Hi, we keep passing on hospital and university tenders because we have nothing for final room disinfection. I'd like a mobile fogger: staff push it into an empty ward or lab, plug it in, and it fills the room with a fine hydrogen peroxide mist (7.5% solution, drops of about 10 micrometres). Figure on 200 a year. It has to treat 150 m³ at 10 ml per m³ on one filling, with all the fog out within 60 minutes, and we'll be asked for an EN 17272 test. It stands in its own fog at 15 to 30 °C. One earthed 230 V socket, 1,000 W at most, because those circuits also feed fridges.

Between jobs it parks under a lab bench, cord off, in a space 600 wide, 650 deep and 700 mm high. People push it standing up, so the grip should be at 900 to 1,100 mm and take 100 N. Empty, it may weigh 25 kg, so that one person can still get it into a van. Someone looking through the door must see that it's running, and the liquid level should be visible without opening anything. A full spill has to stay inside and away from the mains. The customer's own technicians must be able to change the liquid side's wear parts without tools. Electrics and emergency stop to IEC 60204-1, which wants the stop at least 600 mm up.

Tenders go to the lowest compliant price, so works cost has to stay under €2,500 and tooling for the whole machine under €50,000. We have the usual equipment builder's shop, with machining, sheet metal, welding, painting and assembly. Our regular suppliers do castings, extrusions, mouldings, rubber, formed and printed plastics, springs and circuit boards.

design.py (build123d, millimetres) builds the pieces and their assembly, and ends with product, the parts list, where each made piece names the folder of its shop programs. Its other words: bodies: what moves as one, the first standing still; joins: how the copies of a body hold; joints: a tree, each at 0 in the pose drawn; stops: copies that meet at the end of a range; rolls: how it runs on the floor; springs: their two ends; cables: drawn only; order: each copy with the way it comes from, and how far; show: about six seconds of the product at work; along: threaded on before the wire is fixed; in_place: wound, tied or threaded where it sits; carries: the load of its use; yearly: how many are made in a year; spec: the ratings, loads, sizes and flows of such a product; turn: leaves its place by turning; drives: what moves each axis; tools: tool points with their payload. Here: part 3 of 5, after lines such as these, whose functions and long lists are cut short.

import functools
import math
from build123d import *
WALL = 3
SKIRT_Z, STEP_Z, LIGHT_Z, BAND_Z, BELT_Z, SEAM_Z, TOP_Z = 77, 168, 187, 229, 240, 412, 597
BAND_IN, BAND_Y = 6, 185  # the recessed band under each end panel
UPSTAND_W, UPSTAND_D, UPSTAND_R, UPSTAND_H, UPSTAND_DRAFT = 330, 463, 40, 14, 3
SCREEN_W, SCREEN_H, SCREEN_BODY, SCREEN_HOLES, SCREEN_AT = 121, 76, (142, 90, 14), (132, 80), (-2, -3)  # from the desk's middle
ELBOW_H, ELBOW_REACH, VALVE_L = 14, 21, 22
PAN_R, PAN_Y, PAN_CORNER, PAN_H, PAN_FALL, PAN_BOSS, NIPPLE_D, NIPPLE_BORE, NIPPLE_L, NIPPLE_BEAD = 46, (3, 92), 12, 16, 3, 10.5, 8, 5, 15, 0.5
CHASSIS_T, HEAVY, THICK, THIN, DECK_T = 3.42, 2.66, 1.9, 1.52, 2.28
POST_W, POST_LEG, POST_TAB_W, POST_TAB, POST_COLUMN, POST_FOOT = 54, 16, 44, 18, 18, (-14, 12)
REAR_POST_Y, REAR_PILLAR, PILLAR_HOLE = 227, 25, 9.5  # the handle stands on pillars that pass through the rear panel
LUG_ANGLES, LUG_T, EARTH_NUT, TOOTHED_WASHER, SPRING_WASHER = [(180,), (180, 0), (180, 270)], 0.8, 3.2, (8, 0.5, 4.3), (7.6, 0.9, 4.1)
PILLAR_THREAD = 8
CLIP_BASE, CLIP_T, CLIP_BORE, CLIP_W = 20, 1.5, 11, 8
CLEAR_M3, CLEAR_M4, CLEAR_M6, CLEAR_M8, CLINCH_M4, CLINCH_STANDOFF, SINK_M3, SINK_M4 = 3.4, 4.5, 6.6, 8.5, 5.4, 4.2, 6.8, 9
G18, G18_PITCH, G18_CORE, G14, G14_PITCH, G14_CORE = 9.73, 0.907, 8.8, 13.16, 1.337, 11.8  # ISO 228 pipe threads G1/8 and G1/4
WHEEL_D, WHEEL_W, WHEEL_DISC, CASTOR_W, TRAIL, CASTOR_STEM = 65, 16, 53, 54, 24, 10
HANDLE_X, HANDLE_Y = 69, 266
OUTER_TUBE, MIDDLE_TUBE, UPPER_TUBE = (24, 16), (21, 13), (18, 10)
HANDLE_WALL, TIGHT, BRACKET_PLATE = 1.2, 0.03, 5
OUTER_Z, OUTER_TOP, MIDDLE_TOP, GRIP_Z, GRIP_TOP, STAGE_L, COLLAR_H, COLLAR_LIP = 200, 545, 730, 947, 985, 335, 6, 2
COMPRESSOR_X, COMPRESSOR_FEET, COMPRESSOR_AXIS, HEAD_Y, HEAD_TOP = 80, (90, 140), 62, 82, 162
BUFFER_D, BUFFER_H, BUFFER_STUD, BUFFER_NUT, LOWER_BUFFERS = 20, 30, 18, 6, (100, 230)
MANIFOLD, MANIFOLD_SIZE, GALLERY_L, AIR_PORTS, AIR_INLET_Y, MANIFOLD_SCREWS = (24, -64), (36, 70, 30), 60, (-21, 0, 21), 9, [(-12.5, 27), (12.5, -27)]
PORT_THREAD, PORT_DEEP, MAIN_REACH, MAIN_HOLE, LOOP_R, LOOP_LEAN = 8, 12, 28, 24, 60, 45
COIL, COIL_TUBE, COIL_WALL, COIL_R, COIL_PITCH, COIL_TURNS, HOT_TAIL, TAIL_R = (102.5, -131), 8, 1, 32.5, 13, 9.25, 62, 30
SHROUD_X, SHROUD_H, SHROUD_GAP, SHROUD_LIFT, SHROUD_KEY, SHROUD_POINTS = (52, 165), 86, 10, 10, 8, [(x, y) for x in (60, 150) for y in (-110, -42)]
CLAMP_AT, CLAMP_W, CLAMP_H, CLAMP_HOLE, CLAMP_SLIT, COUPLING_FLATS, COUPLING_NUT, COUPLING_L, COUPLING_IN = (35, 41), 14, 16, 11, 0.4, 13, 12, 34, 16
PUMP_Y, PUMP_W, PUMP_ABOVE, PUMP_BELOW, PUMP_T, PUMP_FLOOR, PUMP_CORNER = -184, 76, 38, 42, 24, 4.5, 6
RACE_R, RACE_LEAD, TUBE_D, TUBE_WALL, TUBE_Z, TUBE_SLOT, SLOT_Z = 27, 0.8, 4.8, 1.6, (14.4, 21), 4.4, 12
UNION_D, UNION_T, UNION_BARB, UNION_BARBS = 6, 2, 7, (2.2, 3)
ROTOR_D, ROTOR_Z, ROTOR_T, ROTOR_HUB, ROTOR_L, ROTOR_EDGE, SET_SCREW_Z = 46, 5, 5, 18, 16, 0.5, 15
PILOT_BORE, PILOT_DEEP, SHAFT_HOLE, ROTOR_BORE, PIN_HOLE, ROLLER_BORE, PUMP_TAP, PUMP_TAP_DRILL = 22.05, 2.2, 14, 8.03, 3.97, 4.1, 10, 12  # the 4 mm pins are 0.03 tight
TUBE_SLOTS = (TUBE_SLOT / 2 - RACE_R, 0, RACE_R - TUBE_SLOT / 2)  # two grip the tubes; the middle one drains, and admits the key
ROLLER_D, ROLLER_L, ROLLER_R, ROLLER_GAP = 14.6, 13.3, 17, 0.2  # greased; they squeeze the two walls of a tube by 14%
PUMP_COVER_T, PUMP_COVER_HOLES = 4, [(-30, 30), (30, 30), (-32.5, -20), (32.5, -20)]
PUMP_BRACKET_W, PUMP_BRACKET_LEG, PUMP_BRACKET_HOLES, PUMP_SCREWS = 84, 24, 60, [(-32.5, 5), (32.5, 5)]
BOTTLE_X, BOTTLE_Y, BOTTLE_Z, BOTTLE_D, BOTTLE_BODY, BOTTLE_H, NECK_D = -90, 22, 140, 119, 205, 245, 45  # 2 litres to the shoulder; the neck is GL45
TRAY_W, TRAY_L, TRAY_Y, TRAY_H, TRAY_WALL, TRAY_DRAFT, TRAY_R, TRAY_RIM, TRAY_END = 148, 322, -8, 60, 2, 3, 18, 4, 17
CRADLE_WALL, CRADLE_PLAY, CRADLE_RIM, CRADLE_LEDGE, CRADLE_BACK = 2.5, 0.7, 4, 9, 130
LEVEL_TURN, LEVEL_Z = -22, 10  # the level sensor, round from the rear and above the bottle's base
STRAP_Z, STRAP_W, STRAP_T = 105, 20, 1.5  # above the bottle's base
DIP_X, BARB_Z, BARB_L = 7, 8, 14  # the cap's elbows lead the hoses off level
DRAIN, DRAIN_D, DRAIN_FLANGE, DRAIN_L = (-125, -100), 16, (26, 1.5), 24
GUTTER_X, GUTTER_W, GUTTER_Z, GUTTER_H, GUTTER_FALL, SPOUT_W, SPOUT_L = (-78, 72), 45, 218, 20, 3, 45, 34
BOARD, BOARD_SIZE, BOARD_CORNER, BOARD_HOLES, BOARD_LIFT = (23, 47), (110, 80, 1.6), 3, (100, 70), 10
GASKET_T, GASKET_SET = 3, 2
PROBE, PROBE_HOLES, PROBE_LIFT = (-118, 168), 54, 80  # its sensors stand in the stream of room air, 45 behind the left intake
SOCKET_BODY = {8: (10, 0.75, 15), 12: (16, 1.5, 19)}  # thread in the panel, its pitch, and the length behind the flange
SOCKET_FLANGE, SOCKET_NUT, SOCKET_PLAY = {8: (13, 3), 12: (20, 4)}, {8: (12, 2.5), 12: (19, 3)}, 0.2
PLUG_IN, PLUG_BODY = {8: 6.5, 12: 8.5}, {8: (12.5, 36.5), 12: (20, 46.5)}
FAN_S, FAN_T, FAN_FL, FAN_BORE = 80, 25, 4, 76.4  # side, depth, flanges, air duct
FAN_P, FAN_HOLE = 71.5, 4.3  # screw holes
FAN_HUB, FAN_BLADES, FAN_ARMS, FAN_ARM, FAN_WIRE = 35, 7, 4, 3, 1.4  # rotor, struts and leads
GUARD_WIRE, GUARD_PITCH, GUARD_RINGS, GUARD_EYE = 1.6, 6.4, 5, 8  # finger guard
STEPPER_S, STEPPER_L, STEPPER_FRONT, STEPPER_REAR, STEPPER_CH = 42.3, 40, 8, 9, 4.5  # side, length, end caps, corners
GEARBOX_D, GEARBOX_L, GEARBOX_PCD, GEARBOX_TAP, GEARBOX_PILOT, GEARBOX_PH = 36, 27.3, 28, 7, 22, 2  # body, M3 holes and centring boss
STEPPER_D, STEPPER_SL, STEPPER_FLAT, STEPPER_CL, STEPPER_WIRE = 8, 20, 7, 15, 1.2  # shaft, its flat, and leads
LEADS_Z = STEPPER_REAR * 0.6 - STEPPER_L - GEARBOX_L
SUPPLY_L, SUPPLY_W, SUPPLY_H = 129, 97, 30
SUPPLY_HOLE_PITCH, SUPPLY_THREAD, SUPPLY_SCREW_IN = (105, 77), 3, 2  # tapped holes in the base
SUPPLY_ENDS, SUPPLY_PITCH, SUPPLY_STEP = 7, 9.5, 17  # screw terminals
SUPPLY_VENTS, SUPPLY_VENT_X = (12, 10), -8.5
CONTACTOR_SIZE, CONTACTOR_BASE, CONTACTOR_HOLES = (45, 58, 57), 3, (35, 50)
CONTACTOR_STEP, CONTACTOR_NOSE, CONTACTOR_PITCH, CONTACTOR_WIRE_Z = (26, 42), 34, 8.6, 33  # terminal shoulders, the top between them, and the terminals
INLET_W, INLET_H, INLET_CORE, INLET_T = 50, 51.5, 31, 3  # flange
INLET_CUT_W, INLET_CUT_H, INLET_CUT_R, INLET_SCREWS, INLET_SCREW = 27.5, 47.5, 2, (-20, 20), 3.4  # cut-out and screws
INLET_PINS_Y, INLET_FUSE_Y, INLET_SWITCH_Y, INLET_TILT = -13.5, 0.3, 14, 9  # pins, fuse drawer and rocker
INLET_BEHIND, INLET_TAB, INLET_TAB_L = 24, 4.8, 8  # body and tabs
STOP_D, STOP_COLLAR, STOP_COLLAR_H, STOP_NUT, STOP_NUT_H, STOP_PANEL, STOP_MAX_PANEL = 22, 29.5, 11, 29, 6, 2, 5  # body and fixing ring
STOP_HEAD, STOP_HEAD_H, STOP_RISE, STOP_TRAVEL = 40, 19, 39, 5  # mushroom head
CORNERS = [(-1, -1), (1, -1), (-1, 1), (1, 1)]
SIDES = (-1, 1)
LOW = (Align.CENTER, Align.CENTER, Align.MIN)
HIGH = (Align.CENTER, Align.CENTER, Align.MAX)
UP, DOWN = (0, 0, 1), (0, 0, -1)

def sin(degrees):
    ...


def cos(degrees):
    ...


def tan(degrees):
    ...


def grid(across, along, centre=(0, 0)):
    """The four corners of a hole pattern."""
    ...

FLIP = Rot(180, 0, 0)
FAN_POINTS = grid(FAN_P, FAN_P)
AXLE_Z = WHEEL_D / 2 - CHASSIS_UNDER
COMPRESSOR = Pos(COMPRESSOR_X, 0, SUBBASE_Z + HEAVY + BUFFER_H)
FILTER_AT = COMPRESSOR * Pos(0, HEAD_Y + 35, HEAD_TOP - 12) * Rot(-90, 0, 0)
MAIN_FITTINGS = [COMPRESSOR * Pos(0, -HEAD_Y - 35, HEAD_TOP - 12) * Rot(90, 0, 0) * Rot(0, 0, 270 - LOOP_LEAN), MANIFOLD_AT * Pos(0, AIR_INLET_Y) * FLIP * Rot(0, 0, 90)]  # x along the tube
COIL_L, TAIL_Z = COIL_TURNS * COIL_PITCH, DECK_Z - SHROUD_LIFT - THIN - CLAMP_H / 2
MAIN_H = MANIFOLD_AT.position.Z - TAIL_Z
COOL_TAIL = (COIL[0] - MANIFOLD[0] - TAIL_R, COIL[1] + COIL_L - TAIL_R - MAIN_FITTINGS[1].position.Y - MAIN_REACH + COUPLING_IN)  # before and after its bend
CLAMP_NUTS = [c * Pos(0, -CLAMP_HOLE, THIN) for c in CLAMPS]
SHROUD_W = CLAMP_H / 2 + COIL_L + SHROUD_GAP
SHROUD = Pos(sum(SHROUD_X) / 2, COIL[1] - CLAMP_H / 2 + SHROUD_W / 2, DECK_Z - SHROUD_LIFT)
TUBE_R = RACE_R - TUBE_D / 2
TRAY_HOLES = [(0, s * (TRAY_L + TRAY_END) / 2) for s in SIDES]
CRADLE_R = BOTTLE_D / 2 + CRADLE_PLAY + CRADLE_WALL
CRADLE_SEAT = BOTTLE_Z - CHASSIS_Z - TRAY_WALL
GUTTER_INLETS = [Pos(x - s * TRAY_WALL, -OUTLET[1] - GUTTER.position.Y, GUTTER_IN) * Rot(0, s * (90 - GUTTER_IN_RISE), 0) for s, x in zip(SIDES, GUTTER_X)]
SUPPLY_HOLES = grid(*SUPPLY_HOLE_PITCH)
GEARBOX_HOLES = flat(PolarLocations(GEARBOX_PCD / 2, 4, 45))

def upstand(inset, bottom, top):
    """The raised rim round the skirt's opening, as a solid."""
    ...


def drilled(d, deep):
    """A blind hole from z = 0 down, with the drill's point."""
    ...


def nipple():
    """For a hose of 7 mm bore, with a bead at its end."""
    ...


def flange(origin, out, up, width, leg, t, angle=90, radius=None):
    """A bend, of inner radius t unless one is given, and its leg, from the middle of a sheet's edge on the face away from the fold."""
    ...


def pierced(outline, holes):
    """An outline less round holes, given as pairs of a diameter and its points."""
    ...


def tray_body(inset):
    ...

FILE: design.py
def make_drip_tray():  # holds 2.5 litres
    with BuildPart() as tray:
        add(tray_body(0))
        with Locations((0, 0, TRAY_H)):
            Box(TRAY_W + 2 * TRAY_RIM, TRAY_L + 2 * TRAY_END, TRAY_WALL, align=LOW)
        add(tray_body(TRAY_WALL), mode=Mode.SUBTRACT)
        with Locations(*TRAY_HOLES):
            Hole(CLEAR_M4 / 2)
        with Locations((DRAIN[0] - BOTTLE_X, DRAIN[1] - TRAY_Y)):
            Hole(DRAIN_D / 2 + 0.25)
    return tray.part


def gutter_plan(inset):
    """A trough under the pump and its hoses, and the spout that reaches back over the tray."""
    left, right = GUTTER_X[0] + inset, GUTTER_X[1] - inset
    with BuildSketch() as outline:
        Polygon((left, inset - GUTTER_W), (right, inset - GUTTER_W), (right, -inset), (left + SPOUT_W - 2 * inset, -inset), (left + SPOUT_W - 2 * inset, SPOUT_L + inset), (left, SPOUT_L + inset), align=None)
        fillet([v for v in outline.vertices() if v.Y < 0.1 and (v.Y < -GUTTER_W / 2 or v.X > 0)], 6 - inset)
    return outline.sketch


def make_pump_gutter():  # its floor falls to the left and to the back, and empties beside the leak sensor
    floor = Plane((0, 0, 0), x_dir=(cos(GUTTER_FALL), 0, sin(GUTTER_FALL)), z_dir=(-tan(GUTTER_FALL), tan(GUTTER_FALL), 1))
    with BuildPart() as room:
        extrude(gutter_plan(TRAY_WALL), GUTTER_H + 1, both=True)
        split(bisect_by=floor.offset(TRAY_WALL), keep=Keep.TOP)
    with BuildPart() as gutter:
        extrude(gutter_plan(0), GUTTER_H, both=True)
        split(bisect_by=floor, keep=Keep.TOP)
        with Locations(*GUTTER_INLETS):
            add(nipple())
            with Locations((0, 0, -TRAY_WALL)):  # the bore ends just inside the wall
                Cylinder(NIPPLE_BORE / 2, NIPPLE_L + TRAY_WALL, align=LOW, mode=Mode.SUBTRACT)
        add(room.part, mode=Mode.SUBTRACT)
    return gutter.part


def make_cradle():
    inner, top, back = CRADLE_R - CRADLE_WALL, CRADLE_SEAT + CRADLE_RIM, CRADLE_SEAT + CRADLE_BACK
    with BuildPart() as cradle:
        with BuildSketch(Plane.XZ):
            Polygon((inner, 0), (CRADLE_R, 0), (CRADLE_R, back), (inner, back), (inner, CRADLE_SEAT), (inner - CRADLE_LEDGE, CRADLE_SEAT),
                    (inner - CRADLE_LEDGE, CRADLE_SEAT - 2), (inner, CRADLE_SEAT - 2 - 1.2 * CRADLE_LEDGE), align=None)
        revolve(axis=Axis.Z)
        with Locations((0, 0, top)):  # open toward the window; the bottle is strapped to the half that is left
            Box(BOTTLE_D, 2 * BOTTLE_D, CRADLE_BACK, align=(Align.MAX, Align.CENTER, Align.MIN), mode=Mode.SUBTRACT)
        with BuildSketch(Plane.XZ.rotated((0, 0, 90))):  # lead-in
            Polygon((inner - 1, top), (inner - 1, top - CRADLE_RIM), (inner + 1, top), align=None)
        revolve(axis=Axis.Z, revolution_arc=180, mode=Mode.SUBTRACT)
        with BuildSketch(Plane.YZ):  # lets the light through
            Polygon((-25, top + 23), (25, top + 23), (25, top + 58), (0, top + 90), (-25, top + 58), align=None)
        extrude(amount=BOTTLE_D, mode=Mode.SUBTRACT)
        with BuildSketch(Plane.YZ.rotated((0, 0, LEVEL_TURN))):  # flat seat of the level sensor
            level = CRADLE_SEAT + LEVEL_Z
            Polygon((inner + 0.5, level + 14), (inner + 0.5, level - 19), (CRADLE_R + 0.5, level - 15), (CRADLE_R + 0.5, level + 14), align=None)
        extrude(amount=14, both=True)
        for plane in (Plane.XZ, Plane.YZ):  # spilt liquid runs through
            with BuildSketch(plane):
                Polygon((-22, 0), (22, 0), (22, 6), (0, 33), (-22, 6), align=None)
            extrude(amount=BOTTLE_D, both=True, mode=Mode.SUBTRACT)
    return cradle.part


def make_aftercooler():  # the hot tail hangs down to the compressor's loop; the cool one turns into the manifold's elbow
    with BuildSketch() as section:
        Circle(COIL_TUBE / 2)
        Circle(COIL_TUBE / 2 - COIL_WALL, mode=Mode.SUBTRACT)
    with BuildLine():
        turns = Helix(COIL_PITCH, COIL_L, COIL_R, lefthand=True)
    hot, cool = Plane(turns @ 0, z_dir=(0, 1, 0)) * section.sketch, Plane(turns @ 1, z_dir=(-1, 0, 0)) * section.sketch
    with BuildLine() as tail:
        corner = turns @ 1 - Vector(COOL_TAIL[0] + TAIL_R, 0, 0)
        FilletPolyline(turns @ 1, corner, corner - Vector(0, 0, TAIL_R + COOL_TAIL[1]), radius=TAIL_R)
    with BuildPart() as coil:
        sweep(hot, turns, is_frenet=True)
        extrude(hot, HOT_TAIL)
        sweep(cool, tail.line)
    return coil.part


def make_shroud():  # holds the fan's stream to the coil, and the coil's heat from the deck, under which it hangs on stainless pillars
    length, web = SHROUD_X[1] - SHROUD_X[0], SHROUD_W - 2 * THIN
    with BuildPart() as shroud:
        Box(length, web, THIN, align=HIGH)
        for s in SIDES:
            add(flange((0, s * web / 2, 0), (0, s, 0), DOWN, length, SHROUD_H - 2 * THIN, THIN))
        with Locations(*[SHROUD.inverse() * Pos(x, y, SHROUD.position.Z) for x, y in SHROUD_POINTS]):
            Hole(CLEAR_M4 / 2, THIN)
        with Locations(*[SHROUD.inverse() * nut for nut in CLAMP_NUTS]):
            Hole(CLINCH_M4 / 2, THIN)
        with Locations(SHROUD.inverse() * CLAMP_NUTS[0] * Pos(0, 0, -SHROUD_W - THIN)):  # admits the key of the hot tail's clamp
            Hole(SHROUD_KEY / 2, THIN)
    return shroud.part


def pump_outline():
    with BuildSketch() as outline:
        with Locations((0, (PUMP_ABOVE - PUMP_BELOW) / 2)):
            RectangleRounded(PUMP_W, PUMP_ABOVE + PUMP_BELOW, PUMP_CORNER)
    return outline.sketch


def pump_cavity():
    """The race above the shaft, and room for the tubes to leave it below."""
    with BuildSketch() as cavity:
        Circle(RACE_R)
        Rectangle(2 * RACE_R, RACE_R, align=(Align.CENTER, Align.MAX))
        fillet(cavity.vertices().group_by(Axis.Y)[0], 7)
    return cavity.sketch


def make_pump_housing():
    with BuildPart() as housing:
        extrude(pump_outline(), PUMP_T)
        extrude(Pos(0, 0, PUMP_FLOOR) * pump_cavity(), PUMP_T, mode=Mode.SUBTRACT)
        chamfer(housing.faces().sort_by(Axis.Z)[-1].inner_wires()[0].edges(), RACE_LEAD)  # leads the tubes in as the rotor is turned
        with Locations(*[(x, -RACE_R + 10, SLOT_Z) for x in TUBE_SLOTS]):
            Box(TUBE_SLOT, PUMP_BELOW, PUMP_T, align=(Align.CENTER, Align.MAX, Align.MIN), mode=Mode.SUBTRACT)
        Hole(SHAFT_HOLE / 2)
        Cylinder(PILOT_BORE / 2, PILOT_DEEP, align=LOW, mode=Mode.SUBTRACT)
        with Locations(*[(x, y, PUMP_FLOOR) for x, y in GEARBOX_HOLES]):
            CounterSinkHole(CLEAR_M3 / 2, SINK_M3 / 2, PUMP_FLOOR, 90)
        with Locations(*[(x, y, PUMP_T) for x, y in PUMP_COVER_HOLES]):
            add(drilled(2.5, PUMP_TAP_DRILL), mode=Mode.SUBTRACT)
            Cylinder(1.5, PUMP_TAP, align=HIGH, mode=Mode.SUBTRACT)
        with Locations(*[Pos(x, y) * FLIP for x, y in PUMP_SCREWS]):
            add(drilled(3.3, PUMP_TAP_DRILL), mode=Mode.SUBTRACT)
            Cylinder(2, PUMP_TAP, align=HIGH, mode=Mode.SUBTRACT)
    return housing.part


def make_pump_cover():
    with BuildPart() as cover:
        extrude(pierced(pump_outline(), [(CLEAR_M3, PUMP_COVER_HOLES)]), PUMP_COVER_T)
    return cover.part


def make_pump_rotor():
    with BuildPart() as rotor:
        Cylinder(ROTOR_D / 2, ROTOR_T, align=LOW)
        Cylinder(ROTOR_HUB / 2, ROTOR_L, align=LOW)
        chamfer([e for e in rotor.edges().filter_by(GeomType.CIRCLE) if e.center().Z > 1 and (e.radius > ROTOR_HUB or e.center().Z > ROTOR_T + 1)], ROTOR_EDGE)
        Hole(ROTOR_BORE / 2)
        with PolarLocations(ROLLER_R, 3, 90):
            Hole(PIN_HOLE / 2)
        with Locations(Location((0, 0, SET_SCREW_Z - ROTOR_Z), (90, 0, 0))):
            Cylinder(1.5, ROTOR_HUB, align=LOW, mode=Mode.SUBTRACT)
    return rotor.part


def make_roller():
    with BuildPart() as roller:
        Cylinder(ROLLER_D / 2, ROLLER_L, align=LOW)
        chamfer(roller.edges().filter_by(GeomType.CIRCLE), ROTOR_EDGE)
        Hole(ROLLER_BORE / 2)
    return roller.part


def make_manifold():
    width, length, height = MANIFOLD_SIZE
    with BuildPart() as manifold:
        Box(width, length, height, align=LOW)
        with Locations(Location((0, length / 2, height / 2), (-90, 0, 0))):
            add(drilled(G18_CORE, GALLERY_L), mode=Mode.SUBTRACT)
            Cylinder(G18 / 2, PORT_THREAD, align=HIGH, mode=Mode.SUBTRACT)
        with Locations(*[(0, y, height) for y in AIR_PORTS]):
            add(drilled(G18_CORE, PORT_DEEP), mode=Mode.SUBTRACT)
            Cylinder(G18 / 2, PORT_THREAD, align=HIGH, mode=Mode.SUBTRACT)
        with Locations(Pos(0, AIR_INLET_Y) * FLIP):
            add(drilled(G14_CORE, PORT_DEEP), mode=Mode.SUBTRACT)
            Cylinder(G14 / 2, PORT_THREAD + 1, align=HIGH, mode=Mode.SUBTRACT)
        with Locations(*MANIFOLD_SCREWS):
            Hole(CLEAR_M4 / 2)
    return manifold.part


def make_manifold_gasket():
    with BuildSketch() as outline:
        Rectangle(*MANIFOLD_SIZE[:2])
    with BuildPart() as gasket:
        extrude(pierced(outline.sketch, [(CLEAR_M4, MANIFOLD_SCREWS), (MAIN_HOLE, [(0, AIR_INLET_Y)])]), GASKET_T)
    return gasket.part


def make_control_board():
    with BuildSketch() as outline:
        RectangleRounded(*BOARD_SIZE[:2], BOARD_CORNER)
    with BuildPart() as board:
        extrude(pierced(outline.sketch, [(3.2, grid(*BOARD_HOLES))]), BOARD_SIZE[2])
    return board.part


# Standard parts

HEADS = {"ISO7380": {3: (5.7, 1.65), 4: (7.6, 2.2), 6: (10.5, 3.3)}, "ISO7045": {3: (5.6, 2.4), 4: (8, 3.1)}, "ISO4762": {4: (7, 4)}, "ISO10642": {3: (6.72, 1.86), 4: (8.96, 2.48)}, "TAPPING": {2.2: (4.2, 1.8), 2.9: (5.5, 2.4)}}


def hexagon(flats):
    with BuildSketch() as outline:
        RegularPolygon(flats / 2, 6, major_radius=False)
    return outline.sketch


@functools.cache
def make_screw(kind, d, length):
    head, high = HEADS[kind][d]
    with BuildPart() as screw:
        if kind == "ISO10642":
            Cone(d / 2, head / 2, high, align=HIGH)
        else:
            Cylinder(head / 2, high, align=LOW)
            fillet(screw.edges().sort_by(Axis.Z)[-1], high * {"ISO7380": 0.85, "ISO4762": 0.1}.get(kind, 0.45))
        Cylinder(d / 2, length, align=HIGH)
        top = Pos(0, 0, 0 if kind == "ISO10642" else high)
        if kind in ("ISO7045", "TAPPING"):
            with Locations(top, top * Rot(0, 0, 90)):
                Box(d, d / 5, high * 0.6, align=HIGH, mode=Mode.SUBTRACT)
        else:
            extrude(top * hexagon(d * (0.75 if kind == "ISO4762" else 0.63)), -high * 0.6, mode=Mode.SUBTRACT)
    return screw.part


def make_thumb_screw(d, length):
    with BuildPart() as screw:
        Cylinder(d, 5, align=LOW)
        with Locations((0, 0, 5)):
            Cylinder(2 * d, 2.5, align=LOW)
        Cylinder(d / 2, length, align=HIGH)
    return screw.part


@functools.cache
def make_nut(d, flats, high, collar=0):
    with BuildPart() as nut:
        extrude(hexagon(flats), high)
        if collar:
            Cylinder(flats / 2 - 0.8, collar, align=LOW)
        Hole(d / 2)
    return nut.part


@functools.cache
def make_round(d, length, bore=0):
    """Pins, studs, magnets, washers, sleeves and clinch standoffs."""
    with BuildPart() as piece:
        Cylinder(d / 2, length, align=LOW)
        if bore:
            Hole(bore / 2)
    return piece.part


@functools.cache
def make_hanging(d, length, bore=0):
    """Set screws, heat-set inserts and the vent membrane, from z = 0 down."""
    with BuildPart() as piece:
        Cylinder(d / 2, length, align=HIGH)
        if bore:
            Hole(bore / 2)
    return piece.part


def make_clinch_nut():
    with BuildPart() as nut:
        Cylinder(3.95, 2, align=LOW)
        Cylinder(CLINCH_M4 / 2, 0.9, align=HIGH)
        Hole(2)
    return nut.part


def make_pillar(length):
    with BuildPart() as pillar:
        extrude(hexagon(7), length)
        Cylinder(2, PILLAR_THREAD, align=HIGH)
        with Locations((0, 0, length)):
            Cylinder(2, PILLAR_THREAD, align=HIGH, mode=Mode.SUBTRACT)
    return pillar.part


def make_earth_lug():
    with BuildPart() as lug:
        with BuildSketch():
            Circle(4.25)
            Rectangle(9, 4, align=(Align.MIN, Align.CENTER))
            Circle(2.15, mode=Mode.SUBTRACT)
        extrude(amount=LUG_T)
        with Locations(Location((7.8, 0, 2), (0, 90, 0))):
            Cylinder(2.4, 10.5, align=LOW)
    return lug.part


def make_buffer(d, high, thread, stud, nut):
    with BuildPart() as buffer:
        Cylinder(d / 2, high, align=LOW)
        Cylinder(thread / 2, high + stud, align=LOW)
        Cylinder(thread / 2, nut, align=LOW, mode=Mode.SUBTRACT)
    return buffer.part


# Castors and handle

def make_castor_stem():
    with BuildPart() as stem:
        Cylinder(CASTOR_STEM / 2, 15, align=LOW)
        extrude(hexagon(16), -3)
        Cylinder(4, 30, align=HIGH)
    return stem.part


def make_castor_hood():
    with BuildPart() as hood:
        with BuildSketch(Plane.XZ):
            with Locations((TRAIL, AXLE_Z)):
                Circle(WHEEL_D / 2 - 3)
            with Locations((-7, -16), (-7, AXLE_Z - 2)):
                Circle(9)
            make_hull()
        extrude(amount=CASTOR_W / 2 - WHEEL_W - 0.5, both=True)
        with Locations((0, 0, -3.1)):  # houses the ball race
            Cylinder(14, 14, align=HIGH)
        with Locations(Location((TRAIL, 0, AXLE_Z), (90, 0, 0))):
            Cylinder(4, CASTOR_W - 8)
        Cylinder(4.05, 30.1, align=HIGH, mode=Mode.SUBTRACT)
    return hood.part


def make_castor_pedal():
    with BuildPart() as pedal:
        with BuildSketch(Plane.XZ):
            with Locations(Location((TRAIL + 17, AXLE_Z + 19), -14)):
                RectangleRounded(30, 7, 2, align=(Align.MIN, Align.CENTER))
        extrude(amount=CASTOR_W / 2 - WHEEL_W - 0.5, both=True)
        add(make_castor_hood(), mode=Mode.SUBTRACT)
    return pedal.part


def make_castor_wheel():
    with BuildPart() as wheel:
        Cylinder(WHEEL_DISC / 2, WHEEL_W + 0.5, align=LOW)
        fillet(wheel.edges().sort_by(Axis.Z)[-1], 1.5)
        Cylinder(4.05, WHEEL_W - 3.9, align=LOW, mode=Mode.SUBTRACT)
    return wheel.part


def make_castor_tread():
    with BuildPart() as tread:
        Cylinder(WHEEL_D / 2, WHEEL_W - 1, align=LOW)
        fillet(tread.edges().filter_by(GeomType.CIRCLE), 3.5)
        Hole(WHEEL_DISC / 2)
    return tread.part


def tube_section(size, grow=0):
    with BuildSketch() as section:
        RectangleRounded(size[0] + 2 * grow, size[1] + 2 * grow, size[1] / 4 + grow)
    return section.sketch


def make_handle_tube(size, length):
    with BuildPart() as tube:
        extrude(tube_section(size), length)
        extrude(tube_section(size, -HANDLE_WALL), length, mode=Mode.SUBTRACT)
    return tube.part


def make_handle_collar(size, inner):
    with BuildPart() as collar:
        extrude(tube_section(size, 0.8), COLLAR_H)
        extrude(tube_section(size, -TIGHT), COLLAR_H - COLLAR_LIP, mode=Mode.SUBTRACT)
        extrude(tube_section(inner, 0.05), COLLAR_H, mode=Mode.SUBTRACT)
    return collar.part


def make_handle_bracket():
    with BuildPart() as bracket:
        extrude(tube_section(OUTER_TUBE, 2), 11, both=True)
        with Locations((0, REAR_POST_Y + REAR_PILLAR - HANDLE_Y)):
            Box(OUTER_TUBE[0], 8, 22, align=(Align.CENTER, Align.MIN, Align.CENTER))
            Box(2 * POST_COLUMN + 12, BRACKET_PLATE, 22, align=(Align.CENTER, Align.MIN, Align.CENTER))
        extrude(tube_section(OUTER_TUBE, -TIGHT), 11, both=True, mode=Mode.SUBTRACT)
        with Locations(*[Location((s * POST_COLUMN, 0, 0), (90, 0, 0)) for s in SIDES]):
            Cylinder(CLEAR_M4 / 2, 50, mode=Mode.SUBTRACT)
    return bracket.part


def make_handle_foot():
    with BuildPart() as foot:
        with BuildSketch():
            RectangleRounded(2 * HANDLE_X + OUTER_TUBE[0] + 4, OUTER_TUBE[1] + 4, 6)
        extrude(amount=-10)
        for s in SIDES:
            extrude(Pos(s * HANDLE_X, 0) * tube_section(OUTER_TUBE, TIGHT - HANDLE_WALL), 8)
    return foot.part


def make_handle_grip():
    high = GRIP_TOP - GRIP_Z
    with BuildPart() as grip:
        with BuildSketch(Plane.XZ):
            Rectangle(2 * HANDLE_X + 26, high, align=(Align.CENTER, Align.MIN))
            Rectangle(2 * HANDLE_X - 30, high - 19, align=(Align.CENTER, Align.MIN), mode=Mode.SUBTRACT)
            fillet([v for v in vertices() if v.Y > 1], 7)
        extrude(amount=11, both=True)
        fillet([e for e in grip.edges() if abs(e.center().Y) > 10.9 and e.center().Z > 1], 3)
        with BuildSketch(Plane.XY.offset(high)):  # the button that draws the lock pins
            SlotOverall(36, 12)
        extrude(amount=2.5)
        with Locations(*[Location((sx * HANDLE_X, sy * 11, 9), (-sy * 90, 0, 0)) for sx, sy in CORNERS]):  # rivet heads
            Cone(3.5, 2, 1, align=LOW)
        for s in SIDES:
            extrude(Pos(s * HANDLE_X, 0) * tube_section(UPPER_TUBE, TIGHT - HANDLE_WALL), -30)
    return grip.part


# Compressor and air fittings

def blades(hub, tip, count, chord, pitch):
    with BuildPart() as wheel:
        with Locations(*[Rot(0, 0, 360 * k / count) * Rot(pitch, 0, 0) * Pos(hub - 5, 0) for k in range(count)]):
            Box(tip - hub + 5, chord, 1.2, align=(Align.MIN, Align.CENTER, Align.CENTER))
        Cylinder(tip, 2 * chord, mode=Mode.INTERSECT)
    return wheel.part

def make_compressor_body():
    """Two crankcases with their feet, cylinders and heads, joined by the transfer tubes."""
    with BuildPart() as half:
        with Locations(Location((0, HEAD_Y, COMPRESSOR_AXIS), (-90, 0, 0))):
            Cylinder(56, 60)
        with Locations((0, HEAD_Y, COMPRESSOR_AXIS)):
            Cylinder(29, HEAD_TOP - COMPRESSOR_AXIS - 1, align=LOW)
        with Locations(*[(0, HEAD_Y, z) for z in (120, 126, 132)]):
            Cylinder(34, 2)
        with BuildSketch(Plane.XY.offset(HEAD_TOP)):
            with Locations((0, HEAD_Y)):
                RectangleRounded(80, 70, 10)
        extrude(amount=-24)
        with Locations(*[(x, HEAD_Y, HEAD_TOP) for x in (-27, -19, 19, 27)]):
            Box(4, 72, 10, mode=Mode.SUBTRACT)
        with Locations((0, COMPRESSOR_FEET[1] / 2, 0)):
            Box(COMPRESSOR_FEET[0] + 18, 20, 26, align=LOW)
        with Locations(*[(x, y, 0) for x, y in grid(*COMPRESSOR_FEET)[2:]]):
            Cylinder(3, BUFFER_STUD + 2, align=LOW, mode=Mode.SUBTRACT)
        with Locations(*[Location((s * 20, 0, HEAD_TOP - 14), (-90, 0, 0)) for s in SIDES]):
            Cylinder(7, HEAD_Y - 30, align=LOW)
        with Locations(Location((0, HEAD_Y + 30, COMPRESSOR_AXIS), (-90, 0, 0))):  # the fan's room, behind its guard
            Cylinder(50, 22, align=HIGH, mode=Mode.SUBTRACT)
            for angle in range(0, 180, 30):
                Box(104, 4, 3, rotation=(0, 0, angle), align=HIGH)
        with Locations(Location((0, 0, COMPRESSOR_AXIS), (-90, 0, 0))):
            Cylinder(7.55, HEAD_Y + 10, align=LOW, mode=Mode.SUBTRACT)
    with BuildPart() as body:
        add(half.part)
        mirror(about=Plane.XZ)
        with Locations(*[COMPRESSOR.inverse() * port for port in (FILTER_AT, MAIN_FITTINGS[0])]):  # G1/4 ports
            Cylinder(G14 / 2, 10, align=HIGH, mode=Mode.SUBTRACT)
    return body.part


def make_compressor_stator():
    with BuildPart() as stator:
        with Locations(Location((0, 0, COMPRESSOR_AXIS), (-90, 0, 0))):
            Cylinder(53, 2 * (HEAD_Y - 30))
            Cylinder(30.3, 2 * HEAD_Y, mode=Mode.SUBTRACT)
    return stator.part


def make_compressor_rotor():
    with BuildPart() as rotor:
        Cylinder(7.5, 2 * (HEAD_Y + 25))
        Cylinder(30, 2 * (HEAD_Y - 31))
        with Locations(*[(0, 0, s * (HEAD_Y + 17.5)) for s in SIDES]):
            Cylinder(16, 15)
            add(blades(16, 47, 6, 20, 35))
    return rotor.part


def make_fitting(thread, stud, flats, body, high, bore=0):
    """A part that screws into a port: push-in fitting, filter, valve or sensor."""
    with BuildPart() as fitting:
        Cylinder(thread / 2, stud, align=HIGH)
        extrude(hexagon(flats), 5.5)
        with Locations((0, 0, 5.5)):
            Cylinder(body / 2, high - 5.5, align=LOW)
        chamfer(fitting.edges().sort_by(Axis.Z)[-1], body / 14)
        if bore:
            Hole(bore * 0.35)
            with Locations((0, 0, high)):
                Cylinder(bore / 2, high - 6, align=HIGH, mode=Mode.SUBTRACT)
    return fitting.part


def make_elbow():
    with BuildPart() as elbow:
        Cylinder(G18 / 2, 6, align=HIGH)
        extrude(hexagon(13), 5)
        Cylinder(6.3, ELBOW_H + 6.5, align=LOW)
        with Locations(Location((0, 0, ELBOW_H), (0, 90, 0))):
            Cylinder(6, ELBOW_REACH, align=LOW)
            Cylinder(3, ELBOW_REACH, align=LOW, mode=Mode.SUBTRACT)
        Cylinder(2.1, 2 * ELBOW_H, mode=Mode.SUBTRACT)
    return elbow.part


def make_main_elbow():  # its nut and ferrules are drawn in one with the body
    with BuildPart() as elbow:
        Cylinder(G14 / 2, 7, align=HIGH)
        extrude(hexagon(17), MAIN_H - COUPLING_FLATS + 2)
        Cylinder(COUPLING_FLATS / 2, MAIN_H + COUPLING_FLATS / 2, align=LOW)
        branch = Plane.YZ.shift_origin((0, 0, MAIN_H))
        with Locations(branch):
            Cylinder(COUPLING_FLATS / 2 - 1, MAIN_REACH, align=LOW)
        extrude(branch.offset(MAIN_REACH) * hexagon(COUPLING_FLATS), -COUPLING_NUT)
        with Locations(branch.offset(MAIN_REACH)):
            Cylinder(COIL_TUBE / 2, COUPLING_IN, align=HIGH, mode=Mode.SUBTRACT)
            Cylinder(COIL_TUBE / 2 - COIL_WALL, MAIN_REACH, align=HIGH, mode=Mode.SUBTRACT)
        Cylinder(COIL_TUBE / 2, 2 * MAIN_H + COIL_TUBE, mode=Mode.SUBTRACT)
    return elbow.part


def make_coupling():  # its nuts and ferrules are drawn in one with the body
    with BuildPart() as coupling:
        Cylinder(COUPLING_FLATS / 2 - 1, COUPLING_L, align=LOW)
        with BuildSketch(Plane.XY, Plane.XY.offset(COUPLING_L - COUPLING_NUT)):
            add(hexagon(COUPLING_FLATS))
        extrude(amount=COUPLING_NUT)
        Hole(COIL_TUBE / 2 - COIL_WALL)
        with Locations((0, 0, 0), (0, 0, COUPLING_L - COUPLING_IN)):
            Cylinder(COIL_TUBE / 2, COUPLING_IN, align=LOW, mode=Mode.SUBTRACT)
    return coupling.part


def make_pipe_clamp():  # one of two halves
    with BuildPart() as clamp:
        with Locations((0, -CLAMP_HOLE / 2)):
            Box(CLAMP_W, CLAMP_HOLE + CLAMP_W, (CLAMP_H - CLAMP_SLIT) / 2, align=HIGH)
        fillet(clamp.edges().filter_by(Axis.Z), 2)
        with Locations(Location((0, 0, -CLAMP_H / 2), (0, 90, 0))):
            Cylinder(COIL_TUBE / 2, CLAMP_W, mode=Mode.SUBTRACT)
        with Locations((0, -CLAMP_HOLE)):
            Hole(CLEAR_M4 / 2)
    return clamp.part


def make_capacitor():
    with BuildPart() as capacitor:
        Cylinder(20, 70, align=LOW)
        fillet(capacitor.edges().filter_by(GeomType.CIRCLE), 2)
        Cylinder(4, 10, align=HIGH)
    return capacitor.part


# Liquid side

def make_pump_tube():
    with BuildPart() as tube:
        with BuildLine() as way:
            Line((-TUBE_R, -PUMP_BELOW), (-TUBE_R, 0))
            ThreePointArc((-TUBE_R, 0), (0, TUBE_R), (TUBE_R, 0))
            Line((TUBE_R, 0), (TUBE_R, -PUMP_BELOW))
        with BuildSketch(Plane((-TUBE_R, -PUMP_BELOW, 0), z_dir=(0, 1, 0))):
            Circle(TUBE_D / 2)
            Circle(TUBE_D / 2 - TUBE_WALL, mode=Mode.SUBTRACT)
        sweep(path=way.line)
    return tube.part


def make_union():  # its collar bears on the pump's housing, so that the rollers can't drag the tube in
    tube, hose, stem = UNION_BARBS[0] / 2, UNION_BARBS[1] / 2, TUBE_D / 2 - TUBE_WALL
    with BuildPart() as union:
        with BuildSketch(Plane.XZ):
            Polygon((0.55, UNION_BARB), (stem, UNION_BARB), (tube, 3), (stem, 3), (stem, 0), (UNION_D / 2, 0), (UNION_D / 2, -UNION_T), (hose - 0.3, -UNION_T),
                    (hose - 0.3, -UNION_T - 3), (hose, -UNION_T - 3), (hose - 0.4, -UNION_T - UNION_BARB), (0.55, -UNION_T - UNION_BARB), align=None)
        revolve(axis=Axis.Z)
    return union.part


def make_bottle():
    with BuildPart() as bottle:
        for wall, mode in ((0, Mode.ADD), (1.2, Mode.SUBTRACT)):
            r, neck = BOTTLE_D / 2 - wall, NECK_D / 2 - 2.5 * wall
            with BuildSketch(Plane.XZ) as half:
                Polygon((0, wall), (r, wall), (r, BOTTLE_BODY - wall), (neck, BOTTLE_H - 24 - wall), (neck, BOTTLE_H), (0, BOTTLE_H), align=None)
                fillet(half.vertices().sort_by_distance((r, BOTTLE_BODY, 0))[0], 18 - wall)
                fillet(half.vertices().sort_by_distance((r, 0, 0))[0], 5 - wall)
            revolve(axis=Axis.Z, mode=mode)
    return bottle.part


def make_bottle_cap():  # vented, with two barbed elbows on dip tubes in one strainer, under a screw ring that turns freely; drawn as one piece
    with BuildPart() as cap:
        with Locations((0, 0, 3)):
            Cylinder(27, 23, align=HIGH)
        Cylinder(NECK_D / 2, 20, align=HIGH, mode=Mode.SUBTRACT)
        with Locations((0, 0, 3 - BOTTLE_H)):
            Cylinder(13, 14, align=LOW)
            with GridLocations(2 * DIP_X, 1, 2, 1):
                Cylinder(2, BOTTLE_H, align=LOW)
        with GridLocations(2 * DIP_X, 1, 2, 1):
            Cylinder(3, BARB_Z + 3, align=LOW)
        with Locations(*[Location((s * DIP_X, 0, BARB_Z), (-90, 0, 0)) for s in SIDES]):
            Cylinder(UNION_BARBS[1] / 2 - 0.3, BARB_L, align=LOW)
            with Locations((0, 0, BARB_L)):
                Cone(UNION_BARBS[1] / 2, UNION_BARBS[1] / 2 - 0.4, 4, align=HIGH)
            Cylinder(0.7, BARB_L, align=LOW, mode=Mode.SUBTRACT)
        with Locations(*[(s * DIP_X, 0, BARB_Z + 1) for s in SIDES]):
            Hole(1.2, 2 * BOTTLE_H)
        with Locations((0, -14)):
            Hole(0.75, 4)
    return cap.part


def make_bottle_strap():  # round the bottle and the cradle's back
    with BuildSketch() as loop:
        for grow, mode in ((STRAP_T, Mode.ADD), (0, Mode.SUBTRACT)):
            back, bottle, turn = CRADLE_R + grow, BOTTLE_D / 2 + grow, math.degrees(math.acos(BOTTLE_D / 2 / CRADLE_R))
            leave = [(-bottle * sin(turn), s * bottle * cos(turn)) for s in SIDES]
            with BuildLine():
                ThreePointArc((0, -back), (back, 0), (0, back))
                Line((0, back), leave[1])
                ThreePointArc(leave[1], (-bottle, 0), leave[0])
                Line(leave[0], (0, -back))
            make_face(mode=mode)
    with BuildPart() as strap:
        extrude(loop.sketch, STRAP_W)
    return strap.part


def make_drain():  # its flange is slotted to 0.5 above the washer under it
    with BuildPart() as drain:
        Cylinder(DRAIN_FLANGE[0] / 2, DRAIN_FLANGE[1], align=LOW)
        Cylinder(DRAIN_D / 2, DRAIN_L, align=HIGH)
        Hole(DRAIN_D / 2 - 3)
        with Locations((0, 0, DRAIN_FLANGE[1])):
            Box(DRAIN_FLANGE[0], 4, 1, align=HIGH, mode=Mode.SUBTRACT)
    return drain.part


def make_drain_cap():
    with BuildPart() as cap:
        with Locations((0, 0, -3)):
            Cylinder(DRAIN_D / 2 + 3, 13, align=LOW)
            with PolarLocations(DRAIN_D / 2 + 3.5, 12):
                Cylinder(1.2, 13, align=LOW, mode=Mode.SUBTRACT)
        Cylinder(DRAIN_D / 2, 10, align=LOW, mode=Mode.SUBTRACT)
    return cap.part


def make_block(size, corner):
    """A potted sensor or a length of LED strip."""
    with BuildPart() as block:
        with BuildSketch():
            RectangleRounded(*size[:2], corner)
        extrude(amount=size[2])
    return block.part


# Electrics

def make_band_light():
    with BuildPart() as strip:
        add(upstand(-2, STEP_Z + 3.5, STEP_Z + 11.5))
        add(upstand(0, STEP_Z + 1, STEP_Z + UPSTAND_H), mode=Mode.SUBTRACT)
        split(bisect_by=Plane.XZ.offset(BAND_Y), keep=Keep.TOP)
    return strip.part


def make_clip():
    with BuildPart() as clip:
        add(make_block((CLIP_BASE, CLIP_BASE, CLIP_T), 2))
        with Locations(Location((0, 0, CLIP_T + CLIP_BORE / 2 + 0.5), (0, 90, 0))):
            Cylinder(CLIP_BORE / 2 + CLIP_T, CLIP_W)
            Cylinder(CLIP_BORE / 2, CLIP_W, mode=Mode.SUBTRACT)
    return clip.part


def make_probe():
    with BuildPart() as probe:
        add(make_block((PROBE_HOLES + 12, 30, 3), 4))
        add(make_block((PROBE_HOLES - 14, 30, 22), 3))
        with Locations((-9, 0, 22), (9, 0, 22)):
            Cylinder(6, 24, align=LOW)
        with GridLocations(PROBE_HOLES, 1, 2, 1):
            Hole(CLEAR_M4 / 2)
    return probe.part


def make_screen():
    with BuildPart() as screen:
        with Locations((0, 0, -SCREEN_BODY[2])):
            add(make_block(SCREEN_BODY, 3))
        add(make_block((SCREEN_W, SCREEN_H, GASKET_SET + WALL - 0.5), 2))
        with Locations(*grid(*SCREEN_HOLES)):
            Cylinder(1.5, 8, align=HIGH, mode=Mode.SUBTRACT)
    return screen.part


@functools.cache
def make_socket(size, male):  # its contacts, key and sealing ring are left out
    (body, _, behind), (collar, high) = SOCKET_BODY[size], SOCKET_FLANGE[size]
    with BuildPart() as socket:
        Cylinder(collar / 2, high, align=LOW)
        Cylinder(body / 2, behind, align=HIGH)
        with Locations((0, 0, high)):
            if male:
                Cylinder(size / 2, PLUG_IN[size], align=LOW)
            else:
                Cylinder(size / 2, PLUG_IN[size] + 0.5, align=HIGH, mode=Mode.SUBTRACT)
    return socket.part


@functools.cache
def make_plug(size, female):  # its contacts are left out, and its coupling ring is drawn in one with the body
    body, length = PLUG_BODY[size]
    nose = PLUG_IN[size] + 0.5 if female else -PLUG_IN[size]
    with BuildPart() as plug:
        with BuildSketch(Plane.XZ):
            Polygon((0, nose), (size / 2, nose), (size / 2, 0), (body / 2, 0), (body / 2, length - size), (body / 3, length), (0, length), align=None)
        revolve(axis=Axis.Z)
    return plug.part


def make_cord_connector():  # IEC 60320 C13
    with BuildPart() as connector:
        with BuildSketch():
            Polygon((-12.3, -8.3), (12.3, -8.3), (12.3, 3.3), (7.3, 8.3), (-7.3, 8.3), (-12.3, 3.3), align=None)
            with Locations((-7, -2), (7, -2), (0, 2)):
                Rectangle(2 - 2 * TIGHT, 4, mode=Mode.SUBTRACT)
        extrude(amount=-16.5)
        add(make_block((26, 19, 28), 4))
        with Locations((0, 0, 28)):
            Cone(6.5, 4.5, 18, align=LOW)
    return connector.part


def make_wall_plug():  # CEE 7/7
    with BuildPart() as plug:
        with BuildSketch(Plane.XZ):
            Polygon((0, 0), (18.4, 0), (18.4, 17.5), (19.75, 17.5), (19.75, 21), (11, 38), (6.5, 38), (4.5, 62), (0, 62), align=None)
        revolve(axis=Axis.Z)
        with GridLocations(19, 1, 2, 1):
            Cylinder(2.4, 19, align=HIGH)
    return plug.part


# Units as sold

def make_fan_frame():
    with BuildPart() as frame:
        with BuildSketch(Plane.XY, Plane.XY.offset(FAN_T - FAN_FL)):
            RectangleRounded(FAN_S, FAN_S, (FAN_S - FAN_P) * 0.42)
        extrude(amount=FAN_FL)
        with Locations((0, 0, FAN_T / 2)):
            Cylinder(FAN_S / 2 - 0.2, FAN_T)
            Cylinder(FAN_BORE / 2, FAN_T, mode=Mode.SUBTRACT)
        with Locations((0, 0, FAN_ARM / 2)):
            Cylinder(FAN_HUB / 2, FAN_ARM)  # motor's base, with the circuit board inside
        reach = (FAN_BORE + 1 - FAN_HUB) / 2 + 1
        for k in range(FAN_ARMS):
            with Locations(Location((0, 0, 0), (0, 0, 360 / FAN_ARMS * k - 90)) * Location((FAN_HUB / 2 - 1 + reach / 2, 0, FAN_ARM / 2))):
                Box(reach, 2 * FAN_WIRE + 1.4, FAN_ARM)
        with Locations(*[(x, y, FAN_T / 2) for x, y in FAN_POINTS]):
            Cylinder(FAN_HOLE / 2, FAN_T, mode=Mode.SUBTRACT)
        with Locations((0, -FAN_HUB / 2 + 1 - FAN_S / 2, FAN_WIRE / 2)):
            Box(2 * FAN_WIRE + 0.1, FAN_S, FAN_WIRE + 0.1, mode=Mode.SUBTRACT)  # the leads' channel, out through the flange
    return frame.part


def make_fan_rotor():
    low, high = FAN_ARM + 0.4, FAN_T - 0.5
    tall, tip = high - low - 0.8, FAN_BORE / 2 - 0.012 * FAN_S - 0.1
    with BuildPart() as blade:
        for r, lean in ((FAN_HUB / 2 - 0.6, 48), (tip + 2, 28)):
            c, s = cos(lean), sin(lean)
            half = tall / s / 2 * 0.94
            with BuildSketch(Plane((r, 0, (low + high) / 2), (0, c, s), (1, 0, 0))):
                with BuildLine():
                    ThreePointArc((-half, 0), (0, half * 0.14 + 0.5 + FAN_S / 150), (half, 0))
                    ThreePointArc((half, 0), (0, half * 0.14), (-half, 0))
                make_face()
        loft()
        with Locations((0, 0, (low + high) / 2)):
            Cylinder(tip, high - low, mode=Mode.INTERSECT)
    with BuildPart() as rotor:
        with Locations((0, 0, (low + high) / 2)):
            Cylinder(FAN_HUB / 2, high - low)
        fillet(rotor.edges().group_by(Axis.Z)[-1], FAN_HUB * 0.04)
        for k in range(FAN_BLADES):
            add(blade.part.rotate(Axis.Z, 360 / FAN_BLADES * k))
    return rotor.part


def make_fan_leads(count=2):
    start, end, wire = -FAN_HUB / 2 + 0.9, -FAN_S / 2 - 12, 2 * FAN_WIRE / count  # the first 12 mm of about 300
    with BuildPart() as leads:
        with Locations(*[Location(((k + 0.5) * wire - FAN_WIRE, (start + end) / 2, FAN_WIRE - wire / 2), (90, 0, 0)) for k in range(count)]):
            Cylinder(wire / 2 - 0.02, start - end)
    return leads.part


def make_fan_guard():
    corner = FAN_P / 2 / cos(45)
    with BuildPart() as guard:
        with BuildSketch():
            for k in range(GUARD_RINGS + 1):
                Circle(FAN_BORE / 2 - k * GUARD_PITCH)
                Circle(FAN_BORE / 2 - k * GUARD_PITCH - GUARD_WIRE, mode=Mode.SUBTRACT)
            for angle in (45, -45):
                Rectangle(2 * corner, GUARD_WIRE, rotation=angle)
            with Locations(*FAN_POINTS):
                Circle(GUARD_EYE / 2)
                Circle(CLEAR_M4 / 2, mode=Mode.SUBTRACT)
        extrude(amount=GUARD_WIRE)
    return guard.part


def stepper_block(top, tall):
    """A length of the motor's body."""
    with BuildPart() as block:
        with Locations((0, 0, top - tall / 2)):
            Box(STEPPER_S, STEPPER_S, tall)
        chamfer(block.edges().filter_by(Axis.Z), STEPPER_CH)
    return block.part


def make_stepper_gearbox():
    with BuildPart() as gearbox:
        Cylinder(GEARBOX_D / 2, GEARBOX_L, align=HIGH)
        Cylinder(GEARBOX_PILOT / 2, GEARBOX_PH, align=LOW)
        with Locations((0, 0, GEARBOX_PH)):
            Hole(STEPPER_D / 2 + 0.05, GEARBOX_PH + GEARBOX_L / 2)
        with Locations(*GEARBOX_HOLES):
            Cylinder(1.5, GEARBOX_TAP, align=HIGH, mode=Mode.SUBTRACT)
    return gearbox.part


def make_stepper_caps():
    with BuildPart() as caps:
        add(stepper_block(-GEARBOX_L, STEPPER_FRONT))
        add(stepper_block(STEPPER_REAR - STEPPER_L - GEARBOX_L, STEPPER_REAR))
        with Locations((0, -STEPPER_S / 2, LEADS_Z)):
            Box(4 * STEPPER_WIRE + 1.5, 4, STEPPER_WIRE + 1.5, mode=Mode.SUBTRACT)  # where the leads come out
    return caps.part


def make_stepper_stator():
    return stepper_block(-GEARBOX_L - STEPPER_FRONT, STEPPER_L - STEPPER_FRONT - STEPPER_REAR)


def make_stepper_shaft():
    low = 0.2 - GEARBOX_L / 2
    with BuildPart() as shaft:
        with Locations((0, 0, (STEPPER_SL + low) / 2)):
            Cylinder(STEPPER_D / 2, STEPPER_SL - low)
        chamfer(shaft.edges().group_by(Axis.Z)[-1], 0.5)
        with Locations((0, STEPPER_FLAT - STEPPER_D / 2, STEPPER_SL - STEPPER_CL / 2)):
            Box(STEPPER_D, STEPPER_D, STEPPER_CL, align=(Align.CENTER, Align.MIN, Align.CENTER), mode=Mode.SUBTRACT)
    return shaft.part


def make_stepper_leads():
    with BuildPart() as leads:  # the first 12 mm of about 300
        with Locations(*[Location((k * STEPPER_WIRE * 1.05, -STEPPER_S / 2 - 5, LEADS_Z), (90, 0, 0)) for k in (-1.5, -0.5, 0.5, 1.5)]):
            Cylinder(STEPPER_WIRE / 2, 14)
    return leads.part


def make_supply():
    edge = SUPPLY_L / 2 - SUPPLY_STEP  # the cover ends here, the terminals begin
    side = -SUPPLY_W / 2 + 3 + SUPPLY_ENDS * SUPPLY_PITCH / 2  # middle of the terminals
    with BuildPart() as supply:
        with Locations((-SUPPLY_STEP / 2, 0, 0)):
            Box(SUPPLY_L - SUPPLY_STEP, SUPPLY_W, SUPPLY_H, align=LOW)
        Box(SUPPLY_L, SUPPLY_W, 1.5, align=LOW)
        with Locations((edge + SUPPLY_STEP / 2 - 1, side, 0)):
            Box(SUPPLY_STEP - 2, SUPPLY_ENDS * SUPPLY_PITCH + 1.5, SUPPLY_H - 13, align=LOW)
        with Locations(*[(edge + SUPPLY_STEP / 2 - 1, side + (k - SUPPLY_ENDS / 2) * SUPPLY_PITCH, 0) for k in range(SUPPLY_ENDS + 1)]):
            Box(SUPPLY_STEP - 2, 1.5, SUPPLY_H - 5, align=LOW)
        with Locations(*[(edge + SUPPLY_STEP / 2, side + (k + 0.5 - SUPPLY_ENDS / 2) * SUPPLY_PITCH, SUPPLY_H - 13) for k in range(SUPPLY_ENDS)]):
            Cylinder(SUPPLY_PITCH * 0.35, 2.5, align=LOW)  # terminal screws
        with Locations(*[(edge + SUPPLY_STEP / 2, side + (k + 0.5 - SUPPLY_ENDS / 2) * SUPPLY_PITCH, SUPPLY_H - 10.5) for k in range(SUPPLY_ENDS)]):
            Box(SUPPLY_PITCH * 0.6, 1, 1.6, mode=Mode.SUBTRACT)
        with Locations(Location((edge, SUPPLY_W / 2 - 5, SUPPLY_H / 2), (0, 90, 0))):
            Cylinder(2.5, 4, align=LOW)  # trims the output voltage
        with Locations((SUPPLY_VENT_X, 0, SUPPLY_H)):
            with GridLocations(8, 8, *SUPPLY_VENTS):
                Cylinder(2.5, 2, mode=Mode.SUBTRACT)
        with Locations(*SUPPLY_HOLES):
            Cylinder(SUPPLY_THREAD / 2, SUPPLY_SCREW_IN, align=LOW, mode=Mode.SUBTRACT)
    return supply.part


def make_supply_cover():
    edge = SUPPLY_L / 2 - SUPPLY_STEP
    with BuildPart() as cover:
        with Locations((edge + 0.3, -SUPPLY_W / 2 + 3 + SUPPLY_ENDS * SUPPLY_PITCH / 2, SUPPLY_H - 0.5)):
            Box(SUPPLY_STEP - 0.3, SUPPLY_ENDS * SUPPLY_PITCH + 1.5, 1.2, align=(Align.MIN, Align.CENTER, Align.MAX))
        with Locations((SUPPLY_L / 2, -SUPPLY_W / 2 + 3 + SUPPLY_ENDS * SUPPLY_PITCH / 2, SUPPLY_H - 0.5)):
            Box(1.2, SUPPLY_ENDS * SUPPLY_PITCH + 1.5, 7, align=(Align.MAX, Align.CENTER, Align.MAX))
    return cover.part


def make_contactor():
    width, length, height = CONTACTOR_SIZE
    terminals = [((k - 2) * CONTACTOR_PITCH, s) for k in range(5) for s in SIDES]
    with BuildPart() as contactor:
        Box(width, length, CONTACTOR_BASE, align=LOW)
        Box(width, CONTACTOR_NOSE, height, align=LOW)
        with Locations((0, 0, CONTACTOR_STEP[0])):
            Box(width, CONTACTOR_NOSE + 8, CONTACTOR_STEP[1] - CONTACTOR_STEP[0], align=LOW)
        with Locations(*[(x, s * (CONTACTOR_NOSE / 2 + 4), CONTACTOR_WIRE_Z) for x, s in terminals]):  # finger-safe ways for the wires
            Box(5, 10, 5, mode=Mode.SUBTRACT)
        with Locations(*[(x, s * (CONTACTOR_NOSE / 2 - 4), height) for x, s in terminals]):  # wells of the terminal screws
            Cylinder(3, height - CONTACTOR_STEP[1], align=HIGH, mode=Mode.SUBTRACT)
        with Locations(*grid(*CONTACTOR_HOLES)[::3]):
            Cylinder(CLEAR_M4 / 2, CONTACTOR_BASE, align=LOW, mode=Mode.SUBTRACT)
    return contactor.part


def make_inlet():
    floor = INLET_T - 16.5  # the pins stand on it
    with BuildPart() as inlet:
        with BuildSketch():
            RectangleRounded(INLET_CORE, INLET_H, 2)
            for x in INLET_SCREWS:
                with Locations((x, 0)):
                    Circle(INLET_W / 2 - abs(x))
            make_hull()
        extrude(amount=INLET_T)
        with BuildSketch():
            RectangleRounded(INLET_CUT_W - 0.4, INLET_CUT_H - 0.4, INLET_CUT_R + 0.3)
        extrude(amount=-INLET_BEHIND)
        with BuildSketch(Plane.XY.offset(INLET_T)):
            with Locations((0, INLET_PINS_Y)):
                Polygon((-12.3, -8.3), (12.3, -8.3), (12.3, 3.3), (7.3, 8.3), (-7.3, 8.3), (-12.3, 3.3), align=None)
        extrude(amount=-16.5, mode=Mode.SUBTRACT)
        with Locations((-7, INLET_PINS_Y - 2, floor - 0.5), (7, INLET_PINS_Y - 2, floor - 0.5), (0, INLET_PINS_Y + 2, floor - 0.5)):
            Box(2, 4, 15.5, align=LOW)
        with Locations((-7, INLET_PINS_Y - 2, -INLET_BEHIND), (7, INLET_PINS_Y - 2, -INLET_BEHIND), (0, INLET_PINS_Y + 2, -INLET_BEHIND), *[(x, INLET_SWITCH_Y + y, -INLET_BEHIND) for x in (-4, 4) for y in (-3.5, 3.5)]):
            Box(0.8, INLET_TAB, 2 * INLET_TAB_L)
        with Locations((0, INLET_SWITCH_Y, INLET_T)):
            Box(19.2, 13, 18, mode=Mode.SUBTRACT)  # the rocker's well
        for x in INLET_SCREWS:
            with Locations((x, 0, INLET_T)):
                CounterSinkHole(INLET_SCREW / 2, 3.2)
        with BuildSketch(Plane.XY.offset(INLET_T)):  # the fuse drawer, with a notch to pull it out
            with Locations((0, INLET_FUSE_Y)):
                Rectangle(24, 8)
                Rectangle(23, 7, mode=Mode.SUBTRACT)
            with Locations((0, INLET_FUSE_Y - 3)):
                Rectangle(7, 2)
        extrude(amount=-1.5, mode=Mode.SUBTRACT)
    return inlet.part


def make_mains_rocker():
    with BuildPart() as rocker:
        with BuildSketch(Plane.XZ):
            Polygon((-8.8, 3.2), (0, 1.8), (8.8, 3.2), (8.2, -3), (-8.2, -3), align=None)
        extrude(amount=6.3, both=True)
    return rocker.part


def make_stop_body():
    with BuildPart() as body:
        Cylinder(STOP_COLLAR / 2, STOP_COLLAR_H, align=LOW)
        fillet(body.edges().group_by(Axis.Z)[-1], 1.2)
        Cylinder(STOP_D / 2, STOP_MAX_PANEL + STOP_NUT_H + 2, align=HIGH)
        with Locations((0, 0, STOP_COLLAR_H)):
            Cylinder(0.41 * STOP_D + 0.15, 2 * STOP_TRAVEL + 2, mode=Mode.SUBTRACT)  # the head's stem slides here
    return body.part


def make_stop_head():
    with BuildPart() as head:
        with Locations((0, 0, STOP_RISE - STOP_HEAD_H / 2)):
            Cylinder(STOP_HEAD / 2, STOP_HEAD_H)
        fillet(head.edges().group_by(Axis.Z)[-1], 0.5 * STOP_HEAD_H)
        fillet(head.edges().group_by(Axis.Z)[0], 1.5)
        with Locations((0, 0, STOP_COLLAR_H - 0.8)):
            Cylinder(0.41 * STOP_D, STOP_RISE - STOP_COLLAR_H - 2, align=LOW)
        with BuildSketch(Plane.XY.offset(STOP_RISE)):  # arrows that show the way to turn
            for a in (0, 120, 240):
                SlotArc(CenterArc((0, 0), 0.19 * STOP_HEAD, a, 60), 0.035 * STOP_HEAD)
                with Locations(Rot(0, 0, a) * Pos(0.19 * STOP_HEAD, 0) * Rot(0, 0, 30)):
                    RegularPolygon(0.07 * STOP_HEAD, 3)
        extrude(amount=-0.7, mode=Mode.SUBTRACT)
    return head.part


def make_stop_nut():
    with BuildPart() as nut:
        with Locations((0, 0, -STOP_PANEL - STOP_NUT_H / 2)):
            Cylinder(STOP_NUT / 2, STOP_NUT_H)
            with PolarLocations(STOP_NUT / 2, 12):
                Cylinder(0.05 * STOP_NUT, STOP_NUT_H, mode=Mode.SUBTRACT)
            Cylinder(STOP_D / 2, STOP_NUT_H, mode=Mode.SUBTRACT)
    return nut.part
